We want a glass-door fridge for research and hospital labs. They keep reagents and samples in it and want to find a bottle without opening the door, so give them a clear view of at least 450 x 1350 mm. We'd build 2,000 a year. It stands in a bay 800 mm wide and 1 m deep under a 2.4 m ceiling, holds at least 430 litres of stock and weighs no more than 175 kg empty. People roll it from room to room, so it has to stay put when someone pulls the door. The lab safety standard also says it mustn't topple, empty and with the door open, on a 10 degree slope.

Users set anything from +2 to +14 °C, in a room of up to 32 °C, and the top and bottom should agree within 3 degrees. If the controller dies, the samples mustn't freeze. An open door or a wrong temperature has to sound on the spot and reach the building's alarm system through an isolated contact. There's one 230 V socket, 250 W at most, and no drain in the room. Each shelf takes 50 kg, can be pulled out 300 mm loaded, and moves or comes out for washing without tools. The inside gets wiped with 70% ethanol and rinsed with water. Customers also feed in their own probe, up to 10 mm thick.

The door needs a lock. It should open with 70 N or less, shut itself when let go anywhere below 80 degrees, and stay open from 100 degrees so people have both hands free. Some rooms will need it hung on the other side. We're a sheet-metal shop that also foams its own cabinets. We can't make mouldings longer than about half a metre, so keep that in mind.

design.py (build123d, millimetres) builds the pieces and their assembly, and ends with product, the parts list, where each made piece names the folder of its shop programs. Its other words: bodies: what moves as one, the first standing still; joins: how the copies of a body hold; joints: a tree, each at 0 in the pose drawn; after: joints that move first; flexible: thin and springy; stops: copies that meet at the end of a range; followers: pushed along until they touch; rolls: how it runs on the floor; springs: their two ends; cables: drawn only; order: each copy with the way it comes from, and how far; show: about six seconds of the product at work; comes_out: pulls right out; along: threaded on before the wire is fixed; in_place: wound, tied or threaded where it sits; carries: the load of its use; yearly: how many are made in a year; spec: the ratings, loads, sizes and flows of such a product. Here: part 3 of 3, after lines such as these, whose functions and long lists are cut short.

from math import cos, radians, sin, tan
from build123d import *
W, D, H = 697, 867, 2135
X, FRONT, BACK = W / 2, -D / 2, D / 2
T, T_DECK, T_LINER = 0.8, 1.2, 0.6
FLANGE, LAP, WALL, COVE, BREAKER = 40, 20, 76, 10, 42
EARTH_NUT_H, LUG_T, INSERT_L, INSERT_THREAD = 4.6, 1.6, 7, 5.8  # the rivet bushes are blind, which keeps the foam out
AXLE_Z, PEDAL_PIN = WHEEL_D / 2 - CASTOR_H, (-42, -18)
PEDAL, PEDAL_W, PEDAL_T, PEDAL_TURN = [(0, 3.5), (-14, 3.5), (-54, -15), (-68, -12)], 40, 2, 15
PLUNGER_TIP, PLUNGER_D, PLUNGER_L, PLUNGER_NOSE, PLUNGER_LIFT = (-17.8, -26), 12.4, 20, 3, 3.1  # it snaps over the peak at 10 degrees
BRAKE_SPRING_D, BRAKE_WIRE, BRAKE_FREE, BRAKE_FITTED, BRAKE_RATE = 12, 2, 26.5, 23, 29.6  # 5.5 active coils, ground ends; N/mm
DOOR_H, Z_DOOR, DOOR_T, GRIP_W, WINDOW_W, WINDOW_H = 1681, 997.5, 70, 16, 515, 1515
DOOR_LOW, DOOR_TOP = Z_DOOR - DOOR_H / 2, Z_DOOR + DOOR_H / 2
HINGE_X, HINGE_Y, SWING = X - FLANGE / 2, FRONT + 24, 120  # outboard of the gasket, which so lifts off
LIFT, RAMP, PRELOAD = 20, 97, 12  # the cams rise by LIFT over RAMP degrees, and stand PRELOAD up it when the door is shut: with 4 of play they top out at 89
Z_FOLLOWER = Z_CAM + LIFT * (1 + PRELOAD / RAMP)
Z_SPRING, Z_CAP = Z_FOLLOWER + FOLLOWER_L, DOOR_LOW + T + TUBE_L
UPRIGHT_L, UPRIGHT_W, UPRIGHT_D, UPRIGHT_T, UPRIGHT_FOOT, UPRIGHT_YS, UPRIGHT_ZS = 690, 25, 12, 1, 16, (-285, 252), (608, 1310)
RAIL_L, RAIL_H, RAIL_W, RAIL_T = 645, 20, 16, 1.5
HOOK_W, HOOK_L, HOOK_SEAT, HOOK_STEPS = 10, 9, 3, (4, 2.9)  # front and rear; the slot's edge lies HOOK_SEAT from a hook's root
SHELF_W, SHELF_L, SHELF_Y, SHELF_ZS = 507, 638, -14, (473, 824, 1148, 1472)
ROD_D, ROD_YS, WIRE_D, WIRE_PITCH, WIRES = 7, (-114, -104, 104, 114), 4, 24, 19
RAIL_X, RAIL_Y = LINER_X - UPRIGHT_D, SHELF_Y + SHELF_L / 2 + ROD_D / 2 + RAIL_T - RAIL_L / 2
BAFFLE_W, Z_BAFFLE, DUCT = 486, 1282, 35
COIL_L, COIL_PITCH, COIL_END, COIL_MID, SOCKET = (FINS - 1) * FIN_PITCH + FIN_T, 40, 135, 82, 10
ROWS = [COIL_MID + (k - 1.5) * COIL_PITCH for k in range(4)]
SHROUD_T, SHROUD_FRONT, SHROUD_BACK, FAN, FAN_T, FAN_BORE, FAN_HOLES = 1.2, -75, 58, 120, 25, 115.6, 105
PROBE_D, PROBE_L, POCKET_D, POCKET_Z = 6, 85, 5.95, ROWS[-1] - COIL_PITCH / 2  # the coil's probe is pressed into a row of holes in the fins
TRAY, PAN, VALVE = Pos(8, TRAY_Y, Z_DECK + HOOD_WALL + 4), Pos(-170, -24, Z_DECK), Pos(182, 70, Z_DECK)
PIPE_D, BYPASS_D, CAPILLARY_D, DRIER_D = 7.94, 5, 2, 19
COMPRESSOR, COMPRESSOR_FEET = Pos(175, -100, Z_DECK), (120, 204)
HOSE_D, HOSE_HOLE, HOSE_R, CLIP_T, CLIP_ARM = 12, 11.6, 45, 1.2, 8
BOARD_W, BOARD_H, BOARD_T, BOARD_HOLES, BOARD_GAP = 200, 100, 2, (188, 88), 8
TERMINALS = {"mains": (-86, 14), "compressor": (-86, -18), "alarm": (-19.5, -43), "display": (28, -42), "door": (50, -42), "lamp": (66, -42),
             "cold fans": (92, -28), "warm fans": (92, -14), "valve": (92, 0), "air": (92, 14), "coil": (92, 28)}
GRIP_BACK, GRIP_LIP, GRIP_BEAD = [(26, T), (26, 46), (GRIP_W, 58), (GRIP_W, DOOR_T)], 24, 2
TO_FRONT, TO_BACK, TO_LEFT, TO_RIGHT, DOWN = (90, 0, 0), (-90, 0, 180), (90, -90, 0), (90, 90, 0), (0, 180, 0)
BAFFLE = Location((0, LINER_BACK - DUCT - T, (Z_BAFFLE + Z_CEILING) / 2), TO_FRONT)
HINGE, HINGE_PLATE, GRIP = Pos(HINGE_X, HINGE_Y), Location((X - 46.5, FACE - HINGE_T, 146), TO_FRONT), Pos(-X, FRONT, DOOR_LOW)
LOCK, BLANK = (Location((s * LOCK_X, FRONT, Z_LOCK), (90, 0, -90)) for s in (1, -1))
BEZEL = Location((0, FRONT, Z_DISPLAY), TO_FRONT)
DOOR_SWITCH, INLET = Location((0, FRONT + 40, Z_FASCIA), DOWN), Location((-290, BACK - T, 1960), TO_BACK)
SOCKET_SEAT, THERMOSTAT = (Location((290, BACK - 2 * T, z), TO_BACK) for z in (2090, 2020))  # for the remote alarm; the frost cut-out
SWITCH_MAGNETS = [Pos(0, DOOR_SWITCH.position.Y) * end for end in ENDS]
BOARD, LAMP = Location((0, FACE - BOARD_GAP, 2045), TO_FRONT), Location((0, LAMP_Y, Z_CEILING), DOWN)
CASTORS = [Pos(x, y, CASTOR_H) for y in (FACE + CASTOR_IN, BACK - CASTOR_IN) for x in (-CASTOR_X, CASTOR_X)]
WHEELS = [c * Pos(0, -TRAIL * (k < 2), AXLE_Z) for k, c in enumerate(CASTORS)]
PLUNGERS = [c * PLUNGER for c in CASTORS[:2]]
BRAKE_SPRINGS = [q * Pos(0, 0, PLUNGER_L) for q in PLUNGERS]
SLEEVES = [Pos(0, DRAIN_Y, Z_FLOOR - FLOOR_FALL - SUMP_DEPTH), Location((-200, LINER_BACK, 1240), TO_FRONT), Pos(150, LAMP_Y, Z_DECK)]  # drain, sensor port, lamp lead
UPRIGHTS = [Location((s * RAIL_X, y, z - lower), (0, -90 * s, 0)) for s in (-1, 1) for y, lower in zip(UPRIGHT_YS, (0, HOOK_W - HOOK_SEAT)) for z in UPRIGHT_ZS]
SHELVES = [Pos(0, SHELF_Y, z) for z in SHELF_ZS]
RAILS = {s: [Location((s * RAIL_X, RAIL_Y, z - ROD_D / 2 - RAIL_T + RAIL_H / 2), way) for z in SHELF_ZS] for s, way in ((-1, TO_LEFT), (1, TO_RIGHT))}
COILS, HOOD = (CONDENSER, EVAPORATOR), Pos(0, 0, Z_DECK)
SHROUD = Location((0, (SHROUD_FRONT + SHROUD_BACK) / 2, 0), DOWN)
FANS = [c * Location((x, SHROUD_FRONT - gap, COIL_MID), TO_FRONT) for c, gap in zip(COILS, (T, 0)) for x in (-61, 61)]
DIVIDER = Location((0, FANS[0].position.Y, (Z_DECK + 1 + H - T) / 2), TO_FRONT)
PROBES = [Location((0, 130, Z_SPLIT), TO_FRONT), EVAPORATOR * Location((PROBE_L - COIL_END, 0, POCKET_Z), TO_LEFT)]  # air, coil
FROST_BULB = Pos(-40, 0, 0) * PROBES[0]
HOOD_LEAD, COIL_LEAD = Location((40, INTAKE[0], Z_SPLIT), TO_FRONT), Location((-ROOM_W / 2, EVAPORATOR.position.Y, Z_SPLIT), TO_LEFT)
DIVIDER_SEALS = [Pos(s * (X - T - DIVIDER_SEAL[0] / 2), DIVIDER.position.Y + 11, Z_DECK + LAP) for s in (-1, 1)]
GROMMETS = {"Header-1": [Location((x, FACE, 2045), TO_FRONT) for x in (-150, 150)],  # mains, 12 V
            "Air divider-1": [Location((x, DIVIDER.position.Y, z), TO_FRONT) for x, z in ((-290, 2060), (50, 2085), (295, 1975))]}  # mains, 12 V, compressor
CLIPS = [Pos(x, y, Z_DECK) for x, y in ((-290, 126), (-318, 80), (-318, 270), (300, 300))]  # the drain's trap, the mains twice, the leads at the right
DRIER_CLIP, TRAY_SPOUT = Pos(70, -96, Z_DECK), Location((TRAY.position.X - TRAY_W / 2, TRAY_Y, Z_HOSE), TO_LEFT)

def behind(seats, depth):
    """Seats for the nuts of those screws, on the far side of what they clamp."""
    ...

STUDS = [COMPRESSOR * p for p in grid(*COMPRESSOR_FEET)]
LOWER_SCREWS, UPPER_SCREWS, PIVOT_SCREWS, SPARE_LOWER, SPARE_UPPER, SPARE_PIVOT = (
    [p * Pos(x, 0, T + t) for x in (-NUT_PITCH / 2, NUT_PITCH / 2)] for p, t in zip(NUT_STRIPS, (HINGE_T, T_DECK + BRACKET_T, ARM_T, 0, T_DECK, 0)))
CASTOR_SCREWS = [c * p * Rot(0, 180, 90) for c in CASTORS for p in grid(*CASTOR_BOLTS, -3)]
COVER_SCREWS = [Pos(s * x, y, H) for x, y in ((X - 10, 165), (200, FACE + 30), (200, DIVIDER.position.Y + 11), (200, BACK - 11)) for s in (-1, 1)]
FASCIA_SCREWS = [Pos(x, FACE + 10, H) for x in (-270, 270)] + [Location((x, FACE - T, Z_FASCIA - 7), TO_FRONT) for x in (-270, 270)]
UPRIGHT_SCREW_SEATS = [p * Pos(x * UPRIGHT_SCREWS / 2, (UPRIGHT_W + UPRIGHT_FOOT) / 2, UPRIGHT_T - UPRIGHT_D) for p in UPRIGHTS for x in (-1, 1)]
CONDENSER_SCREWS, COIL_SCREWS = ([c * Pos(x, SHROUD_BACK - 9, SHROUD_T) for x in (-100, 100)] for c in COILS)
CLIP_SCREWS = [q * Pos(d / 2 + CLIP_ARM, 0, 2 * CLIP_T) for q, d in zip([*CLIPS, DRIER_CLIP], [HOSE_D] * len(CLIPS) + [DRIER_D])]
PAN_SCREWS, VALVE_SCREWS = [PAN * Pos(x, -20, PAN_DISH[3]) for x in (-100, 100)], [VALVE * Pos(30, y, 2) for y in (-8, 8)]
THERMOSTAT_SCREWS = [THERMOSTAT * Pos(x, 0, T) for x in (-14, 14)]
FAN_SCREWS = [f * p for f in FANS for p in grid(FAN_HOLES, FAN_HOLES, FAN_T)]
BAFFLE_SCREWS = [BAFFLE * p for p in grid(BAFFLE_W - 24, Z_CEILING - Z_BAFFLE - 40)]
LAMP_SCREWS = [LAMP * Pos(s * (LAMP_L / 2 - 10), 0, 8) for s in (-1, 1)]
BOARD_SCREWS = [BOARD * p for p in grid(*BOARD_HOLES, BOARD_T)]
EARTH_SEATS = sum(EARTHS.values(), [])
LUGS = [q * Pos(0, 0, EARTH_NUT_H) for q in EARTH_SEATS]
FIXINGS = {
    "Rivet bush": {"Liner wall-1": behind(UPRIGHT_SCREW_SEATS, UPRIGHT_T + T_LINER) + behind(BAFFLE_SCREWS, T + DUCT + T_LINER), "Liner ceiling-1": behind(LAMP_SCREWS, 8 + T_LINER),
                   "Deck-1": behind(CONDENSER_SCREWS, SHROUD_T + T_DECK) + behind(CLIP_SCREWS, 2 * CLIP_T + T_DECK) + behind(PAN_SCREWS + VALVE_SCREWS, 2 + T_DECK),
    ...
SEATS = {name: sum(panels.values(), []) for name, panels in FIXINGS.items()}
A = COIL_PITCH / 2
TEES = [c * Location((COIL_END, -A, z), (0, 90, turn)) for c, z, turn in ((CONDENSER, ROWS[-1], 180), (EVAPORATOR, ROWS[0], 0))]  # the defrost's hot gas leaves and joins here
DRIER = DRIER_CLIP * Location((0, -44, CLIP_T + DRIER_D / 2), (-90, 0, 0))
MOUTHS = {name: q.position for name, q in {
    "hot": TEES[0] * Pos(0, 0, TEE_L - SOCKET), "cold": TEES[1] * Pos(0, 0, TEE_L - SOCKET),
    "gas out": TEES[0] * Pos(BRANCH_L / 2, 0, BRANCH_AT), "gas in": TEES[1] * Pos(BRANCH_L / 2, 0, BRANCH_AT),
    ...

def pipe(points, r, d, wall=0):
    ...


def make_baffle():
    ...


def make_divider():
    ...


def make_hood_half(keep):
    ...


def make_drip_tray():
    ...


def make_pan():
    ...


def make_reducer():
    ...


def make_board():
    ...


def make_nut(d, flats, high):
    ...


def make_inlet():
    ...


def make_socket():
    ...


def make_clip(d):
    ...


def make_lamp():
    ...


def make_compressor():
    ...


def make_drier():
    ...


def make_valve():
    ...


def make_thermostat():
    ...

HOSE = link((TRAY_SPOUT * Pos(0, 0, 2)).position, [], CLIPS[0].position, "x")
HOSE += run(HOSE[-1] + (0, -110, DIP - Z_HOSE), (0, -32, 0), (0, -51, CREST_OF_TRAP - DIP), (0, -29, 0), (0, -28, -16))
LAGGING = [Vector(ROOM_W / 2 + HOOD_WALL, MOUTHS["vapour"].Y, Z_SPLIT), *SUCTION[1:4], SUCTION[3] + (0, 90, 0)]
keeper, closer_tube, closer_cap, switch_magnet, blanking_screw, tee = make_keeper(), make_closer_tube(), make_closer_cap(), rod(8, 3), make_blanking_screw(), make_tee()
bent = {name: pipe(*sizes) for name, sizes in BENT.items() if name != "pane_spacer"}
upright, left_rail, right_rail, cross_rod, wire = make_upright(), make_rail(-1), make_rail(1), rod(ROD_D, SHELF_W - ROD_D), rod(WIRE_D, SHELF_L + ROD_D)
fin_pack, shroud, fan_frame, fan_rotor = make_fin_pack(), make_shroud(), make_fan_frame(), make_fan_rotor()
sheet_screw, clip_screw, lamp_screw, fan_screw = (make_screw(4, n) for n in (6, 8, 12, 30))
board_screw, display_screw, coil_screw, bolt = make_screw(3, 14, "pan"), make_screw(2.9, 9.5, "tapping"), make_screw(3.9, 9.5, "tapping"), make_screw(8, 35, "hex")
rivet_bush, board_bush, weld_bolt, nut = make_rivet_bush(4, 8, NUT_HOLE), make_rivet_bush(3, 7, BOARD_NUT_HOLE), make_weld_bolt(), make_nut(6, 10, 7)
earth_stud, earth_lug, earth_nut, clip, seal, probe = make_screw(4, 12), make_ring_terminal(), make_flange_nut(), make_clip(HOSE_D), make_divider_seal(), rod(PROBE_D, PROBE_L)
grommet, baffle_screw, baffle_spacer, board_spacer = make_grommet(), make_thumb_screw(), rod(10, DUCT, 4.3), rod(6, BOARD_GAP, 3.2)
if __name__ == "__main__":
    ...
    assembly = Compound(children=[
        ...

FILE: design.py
        *[q * Location(((k - WIRES // 2) * WIRE_PITCH, (SHELF_L + ROD_D) / 2, (ROD_D + WIRE_D) / 2), TO_FRONT) * wire for q in SHELVES for k in range(WIRES)],  # Shelf wire
        BAFFLE * make_baffle(),  # Baffle-1
        *[q * Pos(0, 0, -T - DUCT) * baffle_spacer for q in BAFFLE_SCREWS],  # Baffle spacer
        *[q * baffle_screw for q in BAFFLE_SCREWS],  # Baffle screw
        LAMP * make_lamp(),  # LED lamp-1
        *[q * lamp_screw for q in LAMP_SCREWS],  # Lamp screw
        HOOD * make_hood_half(Keep.BOTTOM),  # Evaporator box-1
        HOOD * make_hood_half(Keep.TOP),  # Evaporator hood-1
        TRAY * make_drip_tray(),  # Drip tray-1
        PAN * make_pan(),  # Evaporation pan-1
        Pos() * pipe(HOSE, HOSE_R, HOSE_D, 1.5),  # Drain hose-1
        *[q * SHROUD * shroud for q in COILS],  # Coil shroud
        *[q * Location((-COIL_L / 2, 0, COIL_MID), TO_RIGHT) * fin_pack for q in COILS],  # Fin pack
        *[q * Pos(0, 0, z) * bent["hairpin"] for q in COILS for z in ROWS],  # Hairpin
        *[q * Pos(COIL_END, A * (-1) ** k, z + A) * bent["return_bend"] for q in COILS for k, z in enumerate(ROWS[:-1])],  # Return bend
        COMPRESSOR * make_compressor(),  # Compressor-1
        Pos() * bent["discharge_line"],  # Discharge line-1
        *[q * tee for q in TEES],  # Tee
        Pos() * bent["bypass_line"],  # Bypass line-1
        VALVE * make_valve(),  # Defrost valve-1
        Pos() * bent["hot_gas_line"],  # Hot gas line-1
        Pos() * bent["liquid_line"],  # Liquid line-1
        DRIER_CLIP * make_clip(DRIER_D),  # Drier clip-1
        DRIER * make_drier(),  # Filter drier-1
        Pos() * bent["capillary"],  # Capillary-1
        Location(MOUTHS["cold"], TO_RIGHT) * make_reducer(),  # Reducer-1
        Pos() * bent["suction_line"],  # Suction line-1
        Pos() * pipe(LAGGING, 16, 20, 6),  # Suction lagging-1
        DIVIDER * make_divider(),  # Air divider-1
        *[q * seal for q in DIVIDER_SEALS],  # Divider seal
        *[q * fan_frame for q in FANS],  # Fan frame
        *[q * fan_rotor for q in FANS],  # Fan rotor
        *[q * fan_screw for q in FAN_SCREWS],  # Fan screw
        *[q * probe for q in PROBES],  # Temperature probe
        THERMOSTAT * make_thermostat(),  # Frost thermostat-1
        FROST_BULB * probe,  # Thermostat bulb-1
        *[q * sheet_screw for q in THERMOSTAT_SCREWS],  # Thermostat screw
        *[q * rivet_bush for q in SEATS["Rivet bush"]],  # Rivet bush
        *[q * board_bush for q in SEATS["Board bush"]],  # Board bush
        *[q * weld_bolt for q in SEATS["Weld bolt"]],  # Weld bolt
        *[q * Pos(0, 0, 22) * nut for q in STUDS],  # Stud nut
        *[q * earth_stud for q in SEATS["Earth stud"]],  # Earth stud
        *[q * earth_nut for q in EARTH_SEATS],  # Earth nut
        *[q * earth_lug for q in LUGS],  # Earth terminal
        *[q * Pos(0, 0, LUG_T) * earth_nut for q in LUGS],  # Terminal nut
        INLET * make_inlet(),  # Mains inlet-1
        SOCKET_SEAT * make_socket(),  # Alarm socket-1
        SOCKET_SEAT * Pos(0, 0, T) * make_nut(12, 14, 2),  # Socket nut-1
        *[q * grommet for seats in GROMMETS.values() for q in seats],  # Grommet
        *[q * clip for q in CLIPS],  # Clip
        *[q * clip_screw for q in CLIP_SCREWS],  # Clip screw
        *[q * clip_screw for q in PAN_SCREWS],  # Pan screw
        *[q * clip_screw for q in VALVE_SCREWS],  # Valve screw
        BOARD * make_board(),  # Control board-1
        *[q * Pos(0, 0, -BOARD_T - BOARD_GAP) * board_spacer for q in BOARD_SCREWS],  # Board spacer
        *[q * board_screw for q in BOARD_SCREWS],  # Board screw
        *[q * sheet_screw for q in UPRIGHT_SCREW_SEATS],  # Upright screw
        *[q * sheet_screw for q in CONDENSER_SCREWS],  # Condenser screw
        *[q * coil_screw for q in COIL_SCREWS],  # Coil screw
        *[q * sheet_screw for q in FASCIA_SCREWS],  # Fascia screw
        *[q * sheet_screw for q in COVER_SCREWS],  # Cover screw
    ])


def copies(name, count, first=1):
    return [f"{name}-{k}" for k in range(first, first + count)]


def frame(name):
    return copies(f"{name} stile", 2) + copies(f"{name} head", 2)


def made(material, finish, *names, **more):
    return {n: {"folder": n.lower().replace(" ", "_"), "material": material, "finish": finish, **more} for n in names}


def bought(what, material, finish, more=(), **grams):
    return {n.replace("_", " "): {"bought": what, "material": material, "finish": finish, "grams": g, **dict(more)} for n, g in grams.items()}


def thread(male, d, start, end, pitch=1):
    return {"threads": [{"male": male, "d": d, "pitch": pitch, "from": [0, 0, start], "to": [0, 0, end]}]}


def joined(how, one, *others):
    return [[one, other, how] for other in others]


def axis(place):
    return list(Plane(place).z_dir)


def put(names, *path):
    """A step of assembly; the path leads from the pieces' place outward."""
    return {"put": names if isinstance(names, list) else [names], **({"path": [list(move) for move in path]} if path else {})}


def drive(name, seats, first=1, travel=50):
    """Steps that put a copy into each seat along its axis, those of one direction together."""
    steps = {}
    for copy, seat in zip(copies(name, len(seats), first), seats):
        steps.setdefault(tuple(round(travel * v) for v in axis(seat)), []).append(copy)
    return [put(names, way) for way, names in steps.items()]


def each(names, *path):
    return [put(n, *path) for n in names]


def group(name, steps, *path):
    return [{"group": name, "steps": steps}, put("@" + name, *path)]


def fitted(panel):
    """Steps that give a panel its nuts and studs."""
    return [put(panel), *[step for name, panels in FIXINGS.items() if panel in panels for step in drive(name, panels[panel], CARRIERS[name].index(panel) + 1, 40)]]


def put_fitted(panel, *path):
    return group(panel[:-2].lower(), fitted(panel), *path)


def hook_in(side, s):
    """A rail leaves with its front lifted and swung inward, which frees the peg; then its bayonet is drawn forward out of the rear upright."""
    return [{**put(f"{side} rail-{k + 1}", (-0.3 * s, -5.5, 0), (-30 * s, 0, 0), AHEAD),
             "turn": {"at": [s * RAIL_X, UPRIGHT_YS[1] + UPRIGHT_W / 2 - 2 * UPRIGHT_T, q.position.Z + HOOK_W / 2], "axis": [-1, 0, -0.32 * s], "angle": 9}} for k, q in enumerate(RAILS[s])]


def hinge(name, on, place, **more):
    return {"name": name, "type": "hinge", "on": on, "moves": name, "at": list(place.position), "axis": axis(place), **more}


def lead(d, finish, *points, sheath=" plastic"):
    points = [q.position if isinstance(q, Location) else Vector(q) for q in points]
    ways = [b - a for a, b in zip(points[:1] + points, points[1:] + points[-1:])]
    return {"d": d, "finish": finish + sheath, "through": [["cabinet", list(q), list(w.normalized())] for q, w in zip(points, ways)]}


def pair(*points):
    """Both cores of a 12 V or sensor lead, side by side."""
    return [lead(1.6, colour, *[(q.position if isinstance(q, Location) else Vector(q)) + (side, 0, side) for q in points]) for colour, side in (("red", -0.9), ("black", 0.9))]


def act(name, joint, grip, at, by, *curve, source="worked"):
    return {"act": name, "joint": joint, "from": curve[0][0], "to": curve[-1][0], "grip": grip, "at": list(at.position), "hold": "Base-1", "by": by,
            "curve": [list(point) for point in curve], "source": source}


def through(grommet, pole=0):
    return [grommet * Pos(0, pole, z) for z in (25, 0, -25)]


def in_clip(clip, pole=0):
    return [clip * Pos(0.9 * pole, y, HOSE_D / 2 + CLIP_T) for y in (-20, 0, 20)]


def from_board(terminal, pole=0):
    """The way of a lead from its terminal into the machine bay; the mains has a grommet of its own."""
    x, y = TERMINALS[terminal]
    return [BOARD * Pos(x, y + pole, BOARD_T), BOARD * Pos(x, y + pole, 30), *through(MAINS_IN if terminal in ("mains", "compressor") else LOW_IN, pole)]


def earth(start, *way):
    """An earth lead; at either end, a number is that of the stud on whose lug it ends."""
    first, last = ([LUGS[end - 1] * q for q in (Pos(14.5, 0, 2), Pos(35, 0, 12))] if isinstance(end, int) else [end] for end in (start, way[-1]))
    return lead(2.5, "green", *first, *way[:-1], *last[::-1])


(MAINS_IN, LOW_IN), (MAINS_PAST, LOW_PAST, COMPRESSOR_PAST) = GROMMETS.values()
CARRIERS = {name: [panel for panel, seats in panels.items() for _ in seats] for name, panels in FIXINGS.items()}
BEHIND_HOOD = [(x, 414, 1925) for x in (285, 240, -200, -240)]
WHITE, ZINC, STEEL, S355, STAINLESS = "#f1f1ef paint", "zinc steel", "mild steel S235", "structural steel S355", "stainless steel 304"
UP, AHEAD, BEHIND = (0, 0, 400), (0, -900, 0), (0, 200, 0)
SHELF_PARTS = [{n: copies("Shelf " + n, count, k * count + 1) for n, count in (("frame", 1), ("truss", 2), ("guard", 1), ("rod", len(ROD_YS)), ("wire", WIRES))} for k in range(4)]
SHELL = ["Left side-1", "Right side-1", "Back-1", "Base-1", "Deck-1", "Header-1"]
LINER_PARTS = ["Liner floor-1", "Liner wall-1", "Liner ceiling-1"]
MAGNETS = copies("Long magnet", 2) + copies("Short magnet", 2)
DOOR_INSERTS = [*copies("Closer tube", 2), *copies("Closer cap", 2), *copies("Lock keeper", 2), *copies("Switch magnet", 2), "Nut strip-3", "Nut strip-6"]
TO_THERMOSTAT = [(325, 0, 1930), *in_clip(CLIPS[3]), (295, 350, 1980)]
OPEN, USUAL = {"lock": 90, "door": 110}, "usual for such a unit, not measured"
PULL, PUSH = (GRIP * Pos(x, y, 940) for x, y in ((GRIP_BEAD, GRIP_LIP + GRIP_BEAD), (GRIP_W / 2, 0)))  # behind the grip's bead, and on its front
CLOSER = ["Closer spring-1", ["Sliding cam-1", "Fixed cam-1"]]
BRAKED_CASTOR = (f"braked swivel castor with compression spring {BRAKE_WIRE} x {BRAKE_SPRING_D} x {BRAKE_FREE} free, {BRAKE_RATE} N/mm; "
                 "white polyamide wheel 100 x 32, 128 high, plate 100 x 85, 210 kg")


def coil(k):
    """Fins go into the shroud, hairpins through both, and return bends are brazed in."""
    return [*fitted(f"Coil shroud-{k + 1}"), put(f"Fin pack-{k + 1}", BEHIND), put(copies("Hairpin", 4, 4 * k + 1), (-320, 0, 0)), put(copies("Return bend", 3, 3 * k + 1), (40, 0, 0))]


def fans(k):
    return [put([f"Fan frame-{n}", f"Fan rotor-{n}"], (0, -40, 0)) for n in (2 * k + 1, 2 * k + 2)] + drive("Fan screw", FAN_SCREWS[8 * k:8 * k + 8], 8 * k + 1, 40)


def lugs(studs, *way_in):
    """Steps that put a lug and a nut on each of those earth studs."""
    return [put(f"{n}-{k}", [40 * v for v in axis(LUGS[k - 1])], *way_in) for k in studs for n in ("Earth terminal", "Terminal nut")]


product = {
    "name": "Glass-door laboratory refrigerator, 480 L",
    "yearly": 2000,
    "pieces": {
        **made("steel DC01", WHITE, "Left side", "Right side", "Header", "Base", "Fascia", "Door pan", "Top cover"),  # fascia and door are powder coated; the rest is prepainted coil
        **made("galvanised steel DX51D", ZINC, "Back", "Deck", "Air divider"),
        **made(STAINLESS, "stainless steel", "Liner floor", "Liner wall", "Liner ceiling", "Baffle", "Upright", "Left rail", "Right rail", "Nut strip"),
        **made("foam", "#e8dcae plastic", "Cabinet foam", "Door foam"),  # rigid polyurethane of 38 kg/m3
        **made("foam", "dark grey plastic", "Evaporator box", "Evaporator hood", "Divider seal"),  # moulded bead foam, and closed-cell strip
        **made("foam", "grey plastic", "Glazing tape stile", "Glazing tape head"),  # double-sided, cut from the roll
        **made("PVC", "#f1f1ef plastic", "Breaker stile", "Breaker head", "Door frame stile", "Door frame head"),
        **made("PVC", "#c8c8c8 plastic", "Intake duct", "Outlet duct"),
        **made("aluminium 3003-H14", "aluminium", "Pane spacer"),  # filled with desiccant, and laid on the panes with butyl
        **made("cast polyurethane", "#d0d0d0 plastic", "Pane seal", "Liner seal"),  # elastic sealant
        **made("TPE", "#d0d0d0 plastic", "Gasket stile", "Gasket head"),
        **made("TPE", "dark grey plastic", "Port plug", "Lead plug"),
        **made("ABS", "#c8c8c8 plastic", "Port sleeve", "Lock keeper", "Drip tray"),
        **made("PP", "#c8c8c8 plastic", "Evaporation pan"),
        **made("PC-ABS V0", "black plastic", "Bezel"),
        **made("acetal (POM)", "black plastic", "Door bush"),
        **made("alloy steel 42CrMo4", "blackened steel", "Fixed cam", "Sliding cam"),  # hardened, and fitted with grease
        **made("aluminium 6063-T6", WHITE, "Grip"),
        **made("soda-lime glass", "clear", "Pane", "Coated pane"),  # the coated one has its low-emissivity side in the gap
        **made(STEEL, "steel", "Front bar", "Rear bar"),
        **made(STEEL, ZINC, "Castor channel", "Castor post", "Upper bracket", "Upper pin"),
        **made(S355, ZINC, "Hinge plate", "Hinge arm", "Stop block", "Pivot plate", "Lock tongue"),
        **made(STEEL, WHITE, "Closer tube", "Closer cap"),
        **made("steel C45", ZINC, "Spindle"),
        **made("spring steel", "blackened steel", "Closer spring"),
        **made(S355, WHITE, "Shelf frame", "Shelf truss", "Shelf guard", "Shelf rod", "Shelf wire"),  # drawn wire, dipped in plastic powder
        **made("aluminium 5052-H32", "aluminium", "Coil shroud"),
        **made("aluminium 1050-H14", "aluminium", "Fin pack"),
        **made("copper", "copper", "Hairpin", "Return bend", "Liquid line", "Reducer", "Suction line", "Bypass line", "Hot gas line"),
        **made("copper", "copper", "Capillary", flexible=True),  # soft tube, whose free end is led into the drier by hand
        **made("copper", "black paint", "Discharge line"),
        **made("FR4", "green", "Control board"),
        **bought(BRAKED_CASTOR, ZINC, ZINC, Swivel_castor_plate=295, Swivel_castor_fork=382, Brake_pedal=96, Brake_plunger=20),
        **bought(BRAKED_CASTOR, "spring steel", ZINC, Brake_spring=5.8),
        **bought(BRAKED_CASTOR, "PA6", "white plastic", Front_wheel=190),
        **bought("fixed castor, white polyamide wheel 100 x 32, 128 high, plate 100 x 85, 210 kg", ZINC, ZINC, Fixed_castor_fork=340),
        **bought("fixed castor, white polyamide wheel 100 x 32, 128 high, plate 100 x 85, 210 kg", "PA6", "white plastic", Rear_wheel=190),
        **bought("quarter-turn wafer lock M19 x 20, square drive 7, with two keys", "zinc", "chrome", thread(True, 19, 0, -20), Lock_barrel=21),
        **bought("quarter-turn wafer lock M19 x 20, square drive 7, with two keys", "zinc", "chrome", thread(False, 4, -23.1, -17.1, 0.7), Lock_plug=19),
        **bought("thin nut M19 x 1, 22 across flats", STEEL, ZINC, thread(False, 19, 0, 3), Lock_nut=3),
        **bought("washer 4.3 x 12 x 1, ISO 7093", STEEL, ZINC, Tongue_washer=0.8),
        **bought("double-D hole plug 19 x 16, flat head 24, panel 0.8 to 3.2", "PA6", "#f1f1ef plastic", Blank_cap=1.8),
        **bought("nylon blanking screw M6 x 8, flat head 11", "PA6", "#f1f1ef plastic", thread(True, 6, 0, -8), Blanking_screw=0.4),
        **bought("knurled thumb screw M4 x 40, head 16, A2", STAINLESS, "stainless steel", thread(True, 4, 0, -40, 0.7), Baffle_screw=9),
        **bought("washable dust filter 640 x 80, nylon mesh in a frame of magnet strip", "ceramic ferrite magnet", "black", Dust_filter=105),
        **bought("monochrome touch display module, I2C, 5 V 0.3 W", "glass", "#3a3c40 plastic", Display=45),
        **bought("snap-in reed switch 8 x 32, 12 V", "PA6", "black plastic", Door_switch=4),
        **bought("flexible magnet strip 10 x 3, mitred, 1650 long", "ceramic ferrite magnet", "black", Long_magnet=178),
        **bought("flexible magnet strip 10 x 3, mitred, 650 long", "ceramic ferrite magnet", "black", Short_magnet=70),
        **bought("LED strip lamp 450 x 26, 12 V 4 W, sealed", "PC", "white plastic", LED_lamp=90),
        **bought("hermetic compressor R290, 230 V 170 W, with start relay, capacitor, overload protector and grommets", STEEL, "black paint", Compressor=7600),
        **bought("spun copper filter drier 19 x 90, 8 in, 2 out", "copper", "copper", Filter_drier=45),
        **bought("copper street tee, 8 male x 8 x 5", "copper", "copper", Tee=9),
        **bought("hot gas solenoid valve for R290, normally shut, 12 V 7 W, copper tails for 5 mm tube, on a foot", "brass", "brass", Defrost_valve=240),
        # The frost cut-out lies in the compressor's live core and owes nothing to the board. It is set 3 K under the set point.
        **bought("capillary thermostat -10 to +15 C, opens on falling, 250 V 16 A, slotted spindle", STEEL, ZINC,
                 {"threads": [{"male": False, "d": 4, "pitch": 0.7, "from": [x, 0, 0], "to": [x, 0, -7]} for x in (-14, 14)]}, Frost_thermostat=70),
        **bought("bulb 6 x 85 of the capillary thermostat, on its 1.5 m tube", "copper", "copper", Thermostat_bulb=15),
        **bought("closed-cell foam pipe lagging 8 x 20", "foam", "black rubber", Suction_lagging=12),
        **bought("silicone hose 9 x 12", "silicone", "white plastic", {"flexible": True}, Drain_hose=20),
        **bought("axial fan 120 x 120 x 25, 12 V 3.6 W, 135 m3/h", "PBT-GF30", "black plastic", Fan_frame=100, Fan_rotor=55),
        **bought("NTC temperature probe 10k, 6 x 85", STAINLESS, "stainless steel", Temperature_probe=12),
        **bought("IEC appliance inlet C14, 10 A, with fuse T 5 A, snap-in, 0.8 mm panel", "PA6", "black plastic", Mains_inlet=17),
        **bought("round panel socket M12, 3 pins, 125 V 5 A, with its nut", "zinc", "nickel", thread(True, 12, 0, 9.5), Alarm_socket=6),
        **bought("thin nut M12 x 1, 14 across flats", "brass", "nickel", thread(False, 12, 0, 2), Socket_nut=1),

        **bought("crimp ring lug for an M4 earth stud, to three cores of 0.75 mm2", "copper", "tin", Earth_terminal=1.2),
        **bought("toothed flange nut M4, 7 across flats", STEEL, ZINC, thread(False, 4, 0, EARTH_NUT_H, 0.7), Earth_nut=1.5, Terminal_nut=1.5),
        **bought("nylon hose and cable clip 12, band 10 x 1.2, M4", "PA6", "black plastic", Clip=1),
        **bought("nylon pipe clip 19, band 10 x 1.2, M4", "PA6", "black plastic", Drier_clip=1.4),
        **bought("steel-backed PTFE bush 15 x 17 x 9, flange 23", STEEL, "tin", Bush=4.8),
        **bought("PTFE thrust washer 15.5 x 26 x 2", "PTFE", "white plastic", Thrust_washer=1.5),
        # Rivet bushes come with a spigot for each thickness of sheet; all are drawn with the shortest
        **bought("blind serrated rivet bush M4, 8 x 7, A2", STAINLESS, "stainless steel", thread(False, 4, -T_LINER, INSERT_THREAD, 0.7), Rivet_bush=2.2),
        **bought("blind serrated rivet bush M3, 7 x 7, A2", STAINLESS, "stainless steel", thread(False, 3, -T_LINER, INSERT_THREAD, 0.5), Board_bush=1.8),
        **bought("rubber grommet for a 20 mm hole, 20 x 15, 0.8 mm panel", "rubber", "black rubber", Grommet=2),
        **bought("round spacer M4 x 35, bore 4.3, outside 10, nylon", "PA6", "white plastic", Baffle_spacer=2.5),
        **bought("round spacer M3 x 8, bore 3.2, outside 6, nylon", "PA6", "white plastic", Board_spacer=0.2),
        **bought("projection weld bolt M6 x 35, DIN 34817", STEEL, "copper", thread(True, 6, 0, -35), Weld_bolt=10),
        **{n: {"bought": what, "finish": "stainless steel" if n.startswith(("Upright", "Coil", "Lamp")) else ZINC} for n, what in {
            "Switch magnet": "MAGNET 8x3", "Castor bolt": "ISO4017 M8x35", "Lower hinge screw": "ISO10642 M6x12", "Pivot screw": "ISO10642 M6x16", "Upper hinge screw": "ISO7380 M6x12",
            "Stud nut": "ISO7040 M6", "Display screw": "TAPPING 2.9x9.5", "Coil screw": "TAPPING 3.9x9.5", "Board screw": "ISO7045 M3x14",
            **{f"{n} screw": "ISO7380 M4x8" for n in ("Clip", "Pan", "Valve")}, "Lamp screw": "ISO7380 M4x12", "Earth stud": "ISO7380 M4x12", "Fan screw": "ISO7380 M4x30",
            **{f"{n} screw": "ISO7380 M4x6" for n in ("Tongue", "Upright", "Condenser", "Thermostat", "Fascia", "Cover")}}.items()},
    },
    "bodies": {
        "cabinet": ["Base-1"],
        "door": ["Door pan-1", "Grip-1", "Door foam-1", "Pivot plate-1", "Thrust washer-1", "Bush-1", "Door bush-1", *DOOR_INSERTS, *MAGNETS, *copies("Pivot screw", 2), *copies("Blanking screw", 2, 3),
                 "Pane-1", "Coated pane-1", "Pane spacer-1", "Pane seal-1", *frame("Glazing tape"), *frame("Door frame"), *frame("Gasket")],
        "closer": ["Sliding cam-1"], "lock": ["Lock plug-1", "Lock tongue-1", "Tongue washer-1", "Tongue screw-1"],
        **{f"shelf {k + 1}": sum(parts.values(), []) for k, parts in enumerate(SHELF_PARTS)},
        **{f"{body} {k}": [f"{piece}-{k}"] for k in (1, 2) for body, piece in (("swivel", "Swivel castor fork"), ("brake", "Brake pedal"), ("plunger", "Brake plunger"), ("front wheel", "Front wheel"), ("rear wheel", "Rear wheel"))},
        **{f"fan {k}": [f"Fan rotor-{k}"] for k in range(1, 5)},
    },
    "joins": [
        *joined("overmould", "Cabinet foam-1", *SHELL, *LINER_PARTS, *frame("Breaker"), "Front bar-1", "Rear bar-1", *copies("Port sleeve", 3), "Intake duct-1", "Outlet duct-1", "Nut strip-1", "Nut strip-4"),
        *joined("glue", "Liner seal-1", *LINER_PARTS, *frame("Breaker")), *joined("glue", "Liner ceiling-1", "Intake duct-1", "Outlet duct-1"),
        # The shell's laps, and what stands on the deck, are bonded with sealing tape.
        *joined("glue", "Deck-1", "Left side-1", "Right side-1", "Back-1", "Header-1", "Nut strip-2", "Nut strip-5", "Evaporator box-1"),
        *joined("glue", "Base-1", "Left side-1", "Right side-1", "Back-1"),
        *joined("glue", "Left side-1", "Divider seal-1"), *joined("glue", "Right side-1", "Divider seal-2"),
        *joined("weld", "Liner wall-1", "Liner floor-1", "Liner ceiling-1"),  # roller seam welds
        *joined("weld", "Deck-1", *copies("Weld bolt", len(STUDS))),  # projection welds
        *[[f"Castor channel-{k // 4 + 1}", f"Castor post-{k + 1}", "weld"] for k in range(len(CASTOR_SCREWS))],
        *joined("glue", "Baffle-1", *copies("Baffle spacer", 4)), *joined("magnet", "Top cover-1", "Dust filter-1"),
        # Rivet bushes are pressed in, and their spigots are spread and riveted over
        *[[panel, f"{name}-{k + 1}", "press"] for name in ("Rivet bush", "Board bush") for k, panel in enumerate(CARRIERS[name])],
        # Threadlocker, on the screws that turn or shake
        *joined("glue", "Front bar-1", *copies("Castor bolt", 8)), *joined("glue", "Rear bar-1", *copies("Castor bolt", 8, 9)), *joined("glue", "Lock plug-1", "Tongue screw-1"),
        *[[f"Nut strip-{k + 1}", n, "glue"] for k, name in enumerate(("Lower hinge", "Upper hinge", "Pivot")) for n in copies(f"{name} screw", 2)],
        *[[f"Rivet bush-{CARRIERS['Rivet bush'].index(panel) + k + 1}", f"{name} screw-{k + 1}", "glue"]
          for panel, name, seats in (("Coil shroud-1", "Fan", FAN_SCREWS), ("Deck-1", "Condenser", CONDENSER_SCREWS)) for k in range(len(seats))],
        *[[f"Port sleeve-{k + 1}", n, "press"] for k, n in enumerate(("Port plug-1", "Port plug-2", "Lead plug-1"))],
        *joined("glue", "Fascia-1", "Bezel-1"), *joined("snap", "Fascia-1", "Blank cap-1", "Door switch-1"),
        *joined("snap", "Header-1", *copies("Grommet", 2)), *joined("snap", "Air divider-1", *copies("Grommet", 3, 3)), *joined("snap", "Back-1", "Mains inlet-1"),
        *joined("weld", "Front bar-1", "Nut strip-1", "Nut strip-4"), *joined("weld", "Hinge arm-1", "Hinge plate-1", "Stop block-1"), *joined("weld", "Upper bracket-1", "Upper pin-1"),
        *[j for k in (1, 2) for j in joined("weld", f"Closer tube-{k}", "Door pan-1", f"Closer cap-{k}", f"Nut strip-{3 * k}")], *joined("weld", "Door pan-1", "Nut strip-3", "Nut strip-6"),
        *joined("press", "Bush-1", "Pivot plate-1"),
        *joined("glue", "Door pan-1", "Grip-1", *frame("Glazing tape")),
        *joined("glue", "Pane-1", *frame("Glazing tape"), "Pane spacer-1", "Pane seal-1"), *joined("glue", "Coated pane-1", "Pane spacer-1", "Pane seal-1", *frame("Door frame")),
        *joined("overmould", "Door foam-1", "Door pan-1", "Grip-1", *DOOR_INSERTS, *frame("Door frame")),
        *[[a, b, "snap"] for a, b in zip(frame("Gasket"), frame("Door frame"))],
        *[[a, b, "weld"] for a in copies("Gasket stile", 2) for b in copies("Gasket head", 2)],  # hot-plate welds at the mitres
        *[[f"{side} rail-{k + 1}", f"Upright-{4 * j + 2 * row + k // 2 + 1}", "rests"] for j, side in enumerate(("Left", "Right")) for k in range(4) for row in (0, 1)],
        *[[s["frame"][0], n, "weld"] for s in SHELF_PARTS for n in s["truss"] + s["guard"] + s["rod"] + s["wire"]],  # resistance welds
        *[[r, n, "weld"] for s in SHELF_PARTS for r in s["rod"][1:3] for n in s["wire"]],
        *joined("glue", "Evaporator box-1", "Evaporator hood-1", "Drip tray-1", "Temperature probe-1", "Thermostat bulb-1"),  # butyl, which can be parted
        *joined("press", "Drip tray-1", "Drain hose-1"), *joined("press", "Fin pack-2", "Temperature probe-2"), *joined("clamp", "Clip-1", "Drain hose-1"), *joined("clamp", "Drier clip-1", "Filter drier-1"),
        *[[f"Fin pack-{k // 4 + 1}", f"Hairpin-{k + 1}", "press"] for k in range(8)],  # the tubes slide in and are then expanded into the collars
        *[[f"Return bend-{k + 1}", f"Hairpin-{k + k // 3 + j}", "solder"] for k in range(6) for j in (1, 2)],
        *joined("solder", "Tee-1", "Hairpin-4", "Discharge line-1", "Bypass line-1"), *joined("solder", "Tee-2", "Hairpin-5", "Reducer-1", "Hot gas line-1"),
        *joined("solder", "Defrost valve-1", "Bypass line-1", "Hot gas line-1"), *joined("solder", "Discharge line-1", "Compressor-1"), *joined("solder", "Liquid line-1", "Hairpin-1", "Filter drier-1"),
        *joined("solder", "Capillary-1", "Filter drier-1", "Suction line-1", "Reducer-1"),
        *joined("solder", "Suction line-1", "Hairpin-8", "Compressor-1"), *joined("glue", "Suction line-1", "Suction lagging-1"),
    ],
    "joints": [
        hinge("lock", "cabinet", LOCK, range=[0, 90], holds_by=["Lock plug-1", "Lock barrel-1"]),
        # To hang at the left, the door takes a kit of mirror images: lower hinge, pivot plate with its bush, and cams. A clamp must hold the closer's spring meanwhile
        hinge("door", "cabinet", HINGE * Pos(0, 0, DOOR_LOW), range=[0, SWING], after={"lock": 90}, holds_by=["Sliding cam-1", "Fixed cam-1"]),
        {"name": "closer", "type": "slide", "on": "door", "moves": "closer", "at": [HINGE_X, HINGE_Y, Z_FOLLOWER], "axis": [0, 0, 1], "range": [0, LIFT * (1 - PRELOAD / RAMP)]},
        *[{"name": f"shelf {k + 1}", "type": "slide", "on": "cabinet", "moves": f"shelf {k + 1}", "at": list(q.position), "axis": [0, -1, 0], "range": [0, RAIL_L], "after": OPEN, "comes_out": True}
          for k, q in enumerate(SHELVES)],
        *[hinge(f"swivel {k + 1}", "cabinet", CASTORS[k]) for k in (0, 1)],
        *[hinge(f"brake {k + 1}", f"swivel {k + 1}", CASTORS[k] * Location((0, *PEDAL_PIN), TO_RIGHT), range=[0, PEDAL_TURN], holds_by=[f"Brake pedal-{k + 1}", f"Brake plunger-{k + 1}"]) for k in (0, 1)],
        *[{"name": f"plunger {k}", "type": "slide", "on": f"swivel {k}", "moves": f"plunger {k}", "at": list(q.position), "axis": axis(q), "range": [0, PLUNGER_LIFT]} for k, q in enumerate(PLUNGERS, 1)],
        *[hinge(f"front wheel {k + 1}", f"swivel {k + 1}", WHEELS[k] * Rot(*TO_RIGHT)) for k in (0, 1)],
        *[hinge(f"rear wheel {k + 1}", "cabinet", WHEELS[k + 2] * Rot(*TO_RIGHT)) for k in (0, 1)],
        *[hinge(f"fan {k + 1}", "cabinet", q) for k, q in enumerate(FANS)],
    ],
    "stops": [{"joint": "door", "at": SWING, "between": ["Pivot plate-1", "Stop block-1"]}, {"joint": "door", "at": 0, "between": ["Gasket stile-1", "Left side-1"]},
              *[{"joint": f"shelf {k}", "at": 0, "between": [f"Shelf frame-{k}", f"Right rail-{k}"]} for k in range(1, 5)],
              *[{"joint": f"brake {k}", "at": at, "between": [f"Brake pedal-{k}", f"{piece}-{k}"]} for k in (1, 2) for at, piece in ((0, "Swivel castor fork"), (PEDAL_TURN, "Front wheel"))]],
    "followers": [{"joint": "closer", "between": ["Sliding cam-1", "Fixed cam-1"], "toward": -1},
                  *[{"joint": f"plunger {k}", "between": [f"Brake plunger-{k}", f"Brake pedal-{k}"], "toward": -1} for k in (1, 2)]],
    "springs": [{"copy": "Closer spring-1", "from": ["closer", [HINGE_X, HINGE_Y, Z_SPRING]], "to": ["door", [HINGE_X, HINGE_Y, Z_CAP]]},
                *[{"copy": f"Brake spring-{k}", "from": [f"plunger {k}", list(q.position)], "to": [f"swivel {k}", list((q * Pos(0, 0, BRAKE_FITTED)).position)]} for k, q in enumerate(BRAKE_SPRINGS, 1)]],
    "rolls": {"along": [0, 1, 0], "wheels": [[f"{end} wheel {k}", f"{end.title()} wheel-{k}"] for end in ("front", "rear") for k in (1, 2)]},
    "cables": [  # inside the appliance; its detachable cord is not drawn
        *[lead(2.5, colour, *from_board("mains", pole), *through(MAINS_PAST, pole), (pole - 330, 0, 1920), *in_clip(CLIPS[1], pole), *in_clip(CLIPS[2], pole), (pole - 320, 330, 1930), INLET * Pos(x, 3, -60), INLET * Pos(x, 3, -32))
          for colour, pole, x in (("brown", 4, -7), ("blue", -4, 7))],
        lead(2.5, "brown", *from_board("compressor", -4), (0, -300, 2081), *through(COMPRESSOR_PAST, -4), *TO_THERMOSTAT, THERMOSTAT * Pos(-10, 0, -60), THERMOSTAT * Pos(-10, 0, -40)),
        lead(2.5, "brown", THERMOSTAT * Pos(10, 0, -40), THERMOSTAT * Pos(10, 0, -60), *TO_THERMOSTAT[::-1], COMPRESSOR * Pos(135, -4, 110), COMPRESSOR * Pos(108, -4, 110)),
        lead(2.5, "blue", *from_board("compressor", 4), (0, -300, 2089), *through(COMPRESSOR_PAST, 4), COMPRESSOR * Pos(135, 4, 110), COMPRESSOR * Pos(108, 4, 110)),
        lead(1.2, "copper", FROST_BULB * Pos(0, 0, PROBE_L), FROST_BULB * Pos(0, 0, 115), (100, 20, 2095), (270, 60, 2095), *TO_THERMOSTAT[1:], THERMOSTAT * Pos(0, -10, -60), THERMOSTAT * Pos(0, -10, -30), sheath=""),
        *pair(*from_board("valve"), *through(LOW_PAST), (100, -60, 2085), (150, 20, 2075), VALVE * Pos(0, 0, 100), VALVE * Pos(0, 0, 62)),
        # Every outer panel round the mains has an earth stud; liner and door meet nothing but the isolated 12 V.
        earth(INLET * Pos(0, 7, -31), INLET * Pos(0, 7, -50), 1),
        earth(COMPRESSOR * Pos(108, 15, 90), COMPRESSOR * Pos(130, 15, 90), (315, 0, 1920), *in_clip(CLIPS[3], 4), (310, 380, 1900), *BEHIND_HOOD, (-270, 380, 1900), 2),
        earth(2, (-280, 305, 1880), *(through(MAINS_PAST) + [(-330, 0, 1920)] + in_clip(CLIPS[1]) + in_clip(CLIPS[2]))[::-1], 3),
        earth(3, *through(MAINS_IN)[::-1], 4), earth(4, (-200, FRONT + 40, 1930), 5),
        earth(2, (-270, 380, 1900), *BEHIND_HOOD[::-1], 6), earth(6, (315, 330, 2020), 8), earth(6, *in_clip(CLIPS[3])[::-1], (325, 0, 1920), *through(COMPRESSOR_PAST)[::-1], 7),
        *[core for q in FANS[:2] for core in pair(*from_board("warm fans"), (q.position.X, -300, 2030), q * Pos(0, FAN / 2, 12))],
        *[core for q in FANS[2:] for core in pair(*from_board("cold fans"), *through(LOW_PAST), (50, -20, 2070), *[HOOD_LEAD * Pos(0, 0, z) for z in (90, 50, 20)], q * Pos(0, FAN / 2 - 2, FAN_T))],
        *pair(*from_board("air"), *through(LOW_PAST, -4), (40, -30, 2075), PROBES[0] * Pos(0, 0, 115), PROBES[0] * Pos(0, 0, 85)),
        *pair(*from_board("coil"), *through(LOW_PAST, 4), (0, -20, 2090), (-280, 60, 2070), *[COIL_LEAD * Pos(0, 0, z) for z in (60, 20, -10)], PROBES[1] * Pos(0, 0, 130), PROBES[1] * Pos(0, 0, PROBE_L)),
        lead(4, "grey", *from_board("alarm"), *through(LOW_PAST), (250, -20, 2090), (325, 60, 2090), (325, 150, 1950), *in_clip(CLIPS[3], -4), (300, 360, 2000), SOCKET_SEAT * Pos(0, 0, -50), SOCKET_SEAT * Pos(0, 0, -6.5)),  # three cores
        *pair(*from_board("lamp"), *[SLEEVES[2] * Pos(0, 0, z) for z in (60, 0, -WALL)]),
        *pair(*from_board("door")[:2], DOOR_SWITCH * Pos(0, 0, -60), DOOR_SWITCH * Pos(0, 0, -25)),
        lead(4, "grey", *from_board("display")[:2], BEZEL * Pos(10, 20, -45), BEZEL * Pos(10, 20, -11.6)),  # four cores
    ],
    "order": [
        *fitted("Liner wall-1"), put("Liner floor-1", (0, 0, -30)), *put_fitted("Liner ceiling-1", (0, 0, 30)), *each(frame("Breaker"), (0, -30, 0)),
        {"put": ["Liner seal-1"], "in_place": "poured"}, put(["Intake duct-1", "Outlet duct-1"], UP),
        *group("base", [put("Base-1"), *group("front bar", [put("Front bar-1"), put(["Nut strip-1", "Nut strip-4"], (0, -20, 0))], (0, 0, 60)), put("Rear bar-1", (0, 0, 60))], (0, 0, -100)),
        *group("deck", [*fitted("Deck-1"), put(["Nut strip-2", "Nut strip-5"], (0, 30, 0))], (0, 0, 100)),
        *put_fitted("Back-1", BEHIND), *put_fitted("Left side-1", (-100, 0, 0)), *put_fitted("Right side-1", (100, 0, 0)), *put_fitted("Header-1", AHEAD),
        put("Port sleeve-1", (0, 0, 120), AHEAD), put("Port sleeve-2", AHEAD), put("Port sleeve-3", UP),
        put("Cabinet foam-1", AHEAD),  # poured in place
        *drive("Port plug", SLEEVES[:2]), put("Lead plug-1", UP), *drive("Blanking screw", SPARE_LOWER),
        *[step for k in range(4) for step in group(f"castor bracket {k + 1}", [put(f"Castor channel-{k + 1}"), put(copies("Castor post", 4, 4 * k + 1), (0, 0, 50))], (0, 0, -50))],
        *[put([f"{n}-{k}" for n in unit], (0, 0, -50)) for k in (1, 2) for unit in (("Swivel castor plate", "Swivel castor fork", "Brake pedal", "Brake plunger", "Brake spring", "Front wheel"), ("Fixed castor fork", "Rear wheel"))],
        *[put(copies("Castor bolt", len(CASTOR_SCREWS))[k::2], (0, 0, -40), (x, 0, 0), (0, 0, -130)) for k, x in enumerate((-60, 60))],
        *each(["Evaporator box-1", "Drip tray-1", "Evaporation pan-1", "Compressor-1"], UP), put(copies("Clip", len(CLIPS)), UP), {"put": ["Drain hose-1"], "in_place": "threaded"},
        put(copies("Clip screw", len(CLIPS)) + copies("Pan screw", 2) + copies("Stud nut", 4), UP),
        # Each coil gets its pipes on the bench; their four free ends are brazed in the bay, over a heat shield. The charge of R290 is not drawn
        *group("condenser", [*coil(0), put("Tee-1", (20, 0, 0)), put("Discharge line-1", (15, 0, 0), UP), put("Liquid line-1", (15, 0, 0)), put("Filter drier-1", (0, 15, 0)), put("Drier clip-1", (0, 60, 0)),
                             *put_fitted("Air divider-1", (0, -40, 0)), put(copies("Grommet", 3, 3), AHEAD), *fans(0)], UP),
        put(copies("Condenser screw", 2) + [f"Clip screw-{len(CLIP_SCREWS)}"], (0, 0, 200)),
        *group("evaporator", [*coil(1), *fans(1), put("Temperature probe-2", (-120, 0, 0)), put("Tee-2", (20, 0, 0)), put("Hot gas line-1", (0, 0, -10), (400, 0, 0)),
                              put("Defrost valve-1", (0, 0, -30)), put("Bypass line-1", (0, 0, 20)), *each(["Reducer-1", "Capillary-1", "Suction line-1"], (20, 0, 0)), {"put": ["Suction lagging-1"], "in_place": "threaded"}], UP),
        put(copies("Coil screw", 2) + copies("Valve screw", 2), (0, 0, 200)), put(copies("Divider seal", 2), (0, -40, 0)),
        *lugs([1, 2, 4, 6], UP), *lugs([3], (40, 0, 0), UP), *lugs([7], (-40, 0, 0), UP), put("Alarm socket-1", (0, -40, 0), UP), put("Socket nut-1", BEHIND),
        put("Frost thermostat-1", (0, -40, 0), UP), *drive("Thermostat screw", THERMOSTAT_SCREWS), put(["Temperature probe-1", "Thermostat bulb-1"], UP),
        put("Evaporator hood-1", UP), put("Mains inlet-1", BEHIND), put(copies("Grommet", 2), AHEAD),
        put(copies("Board spacer", 4), AHEAD), put("Control board-1", AHEAD), *drive("Board screw", BOARD_SCREWS),
        put("LED lamp-1", (0, 0, -40)), *drive("Lamp screw", LAMP_SCREWS),
        *group("baffle", [put("Baffle-1"), put(copies("Baffle spacer", 4), (0, 50, 0))], (0, -10, 0), (0, 0, -40), AHEAD), *drive("Baffle screw", BAFFLE_SCREWS),
        *drive("Upright", UPRIGHTS), *drive("Upright screw", UPRIGHT_SCREW_SEATS),
        *hook_in("Left", -1), *hook_in("Right", 1),
        *[step for k, s in enumerate(SHELF_PARTS) for step in group(f"shelf {k + 1}", [put(s["frame"]), put(s["rod"] + s["truss"], (0, 0, -40)), put(s["guard"], BEHIND), put(s["wire"], (0, 0, 60))], AHEAD)],
        *group("lower hinge", [put("Hinge plate-1"), put("Hinge arm-1", AHEAD), put("Stop block-1", (0, 0, 20))], AHEAD), *drive("Lower hinge screw", LOWER_SCREWS),
        # A press holds the closer's spring while the pivot plate is screwed on; the closer is then wound, and the door is hung standing open
        *group("door", [
            put("Door pan-1"), *[step for k, s in ((1, 1), (2, -1)) for step in group(
                f"closer tube {k}", [put(f"Closer tube-{k}"), put(f"Closer cap-{k}", (0, 0, 20 * s))], (0, 0, 20 * s), (-40, 0, 0), BEHIND)],
            put(["Nut strip-3", "Nut strip-6", *copies("Lock keeper", 2)], BEHIND), *drive("Switch magnet", behind(SWITCH_MAGNETS, 0)), put("Grip-1", (-30, 0, 0)),
            *each(frame("Glazing tape"), BEHIND),
            *group("glass", [put("Pane-1"), put("Pane spacer-1", BEHIND), put("Coated pane-1", BEHIND), {"put": ["Pane seal-1"], "in_place": "poured"}], BEHIND), *each(frame("Door frame"), BEHIND),
            put("Door foam-1", BEHIND),  # poured in place
            *group("gasket", [put("Gasket stile-1"), put("Long magnet-1", (0, 0, 1700)), *[step for k, way in enumerate(((0, 0, 30), (0, 0, -30), (30, 0, 0))) for step in group(
                f"gasket side {k + 2}", [put(frame("Gasket")[(2, 3, 1)[k]]), put(MAGNETS[(2, 3, 1)[k]], (700, 0, 0) if k < 2 else (0, 0, 1700))], way)]], BEHIND),
            put("Door bush-1", (0, 0, 20)), *drive("Blanking screw", SPARE_PIVOT, 3),
            put("Closer spring-1", (0, 0, -240)), put("Sliding cam-1", (0, 0, -80)), put("Fixed cam-1", (0, 0, -60)), put("Thrust washer-1", (0, 0, -20)),
            *group("pivot", [put("Pivot plate-1"), put("Bush-1", (0, 0, -20))], (0, 0, -20)), *drive("Pivot screw", PIVOT_SCREWS), put("Spindle-1", (0, 0, -60))], (0, 0, 14), AHEAD),
        *group("upper hinge", [put("Upper bracket-1"), put("Upper pin-1", (0, 0, -20))], (0, 0, 25), AHEAD), *drive("Upper hinge screw", UPPER_SCREWS),
        *group("fascia", [*fitted("Fascia-1"), *lugs([5], BEHIND), put("Bezel-1", AHEAD), put("Display-1", BEHIND), put(copies("Display screw", 4), BEHIND), put("Blank cap-1", AHEAD), put("Door switch-1", (0, 0, -40)),
                          put("Lock tongue-1", (0, 0, 50), BEHIND), put("Lock nut-1", (0, 0, 50), BEHIND), put(["Lock barrel-1", "Lock plug-1"], AHEAD),
                          *each(["Tongue washer-1", "Tongue screw-1"], BEHIND)], (0, 0, 16), AHEAD),
        *drive("Fascia screw", FASCIA_SCREWS), *group("cover", fitted("Top cover-1") + lugs([8]), UP), *drive("Cover screw", COVER_SCREWS), put("Dust filter-1", UP),
    ],
    "show": [{"move": {"lock": 90}, "seconds": 0.6}, {"light": True, "seconds": 0.3}, {"move": {"door": 110}, "seconds": 1.4}, {"move": {"shelf 3": 330}, "seconds": 1},
             {"move": {"shelf 3": 0}, "seconds": 1}, {"move": {"door": 0}, "seconds": 1.4}, {"move": {"lock": 0}, "seconds": 0.5}],
    "carries": [{"on": s["wire"], "newtons": 590} for s in SHELF_PARTS],
    "spec": {
        "size": [W, D, H], "grams": 166000, "volts": 230, "watts": 220, "range_c": [0, 16],
        "wetted": [*LINER_PARTS, "Liner seal-1", "Intake duct-1", "Outlet duct-1", "Port sleeve-1", "Port plug-1", "Shelf frame-1"], "meets": ["water", "ethanol"], "mates": [],
        "flows": [{"of": "water", "bar": 0, "in": list((TRAY_SPOUT * Pos(0, 0, 1)).position), "out": list(HOSE[-1] + (HOSE[-2] - HOSE[-1]).normalized() * 3), "bore": 6}],  # the condensate
        "acts": [
            act("set castor brake", "brake 1", "Brake pedal-1", CASTORS[0] * Pos(0, *PEDAL_PIN) * Pos(0, -62, -12), ["Brake spring-1", ["Brake plunger-1", "Brake pedal-1"]],
                (0, 49), (5.3, 93), (7, 55), (10, 3), (12, -36), (PEDAL_TURN, -25)),
            act("unlock", "lock", "Lock plug-1", LOCK * Pos(0, 5, 2.5), ["wafers of the bought lock"], (0, 80), (5, 50), (90, 50), source=USUAL),
            act("door open", "door", "Grip-1", PULL, [*MAGNETS, *CLOSER, "suction"], (0, 60), (1, 20), (3, 11), (87, 15), (90, 2), (110, 1)),
            act("drawer", "shelf 3", "Shelf frame-3", SHELVES[2] * Pos(4.5 * WIRE_PITCH, -SHELF_L / 2), [["Shelf frame-3", f"{side} rail-3"] for side in ("Left", "Right")], (0, 8), (5, 6), (300, 6), (330, 7)),
            act("door close", "door", "Grip-1", PUSH, [*MAGNETS, *CLOSER], (110, 5), (102, 5), (100, 2), (90, 2), (87, -5), (3, -4), (0, -20)),
        ],
    },
}
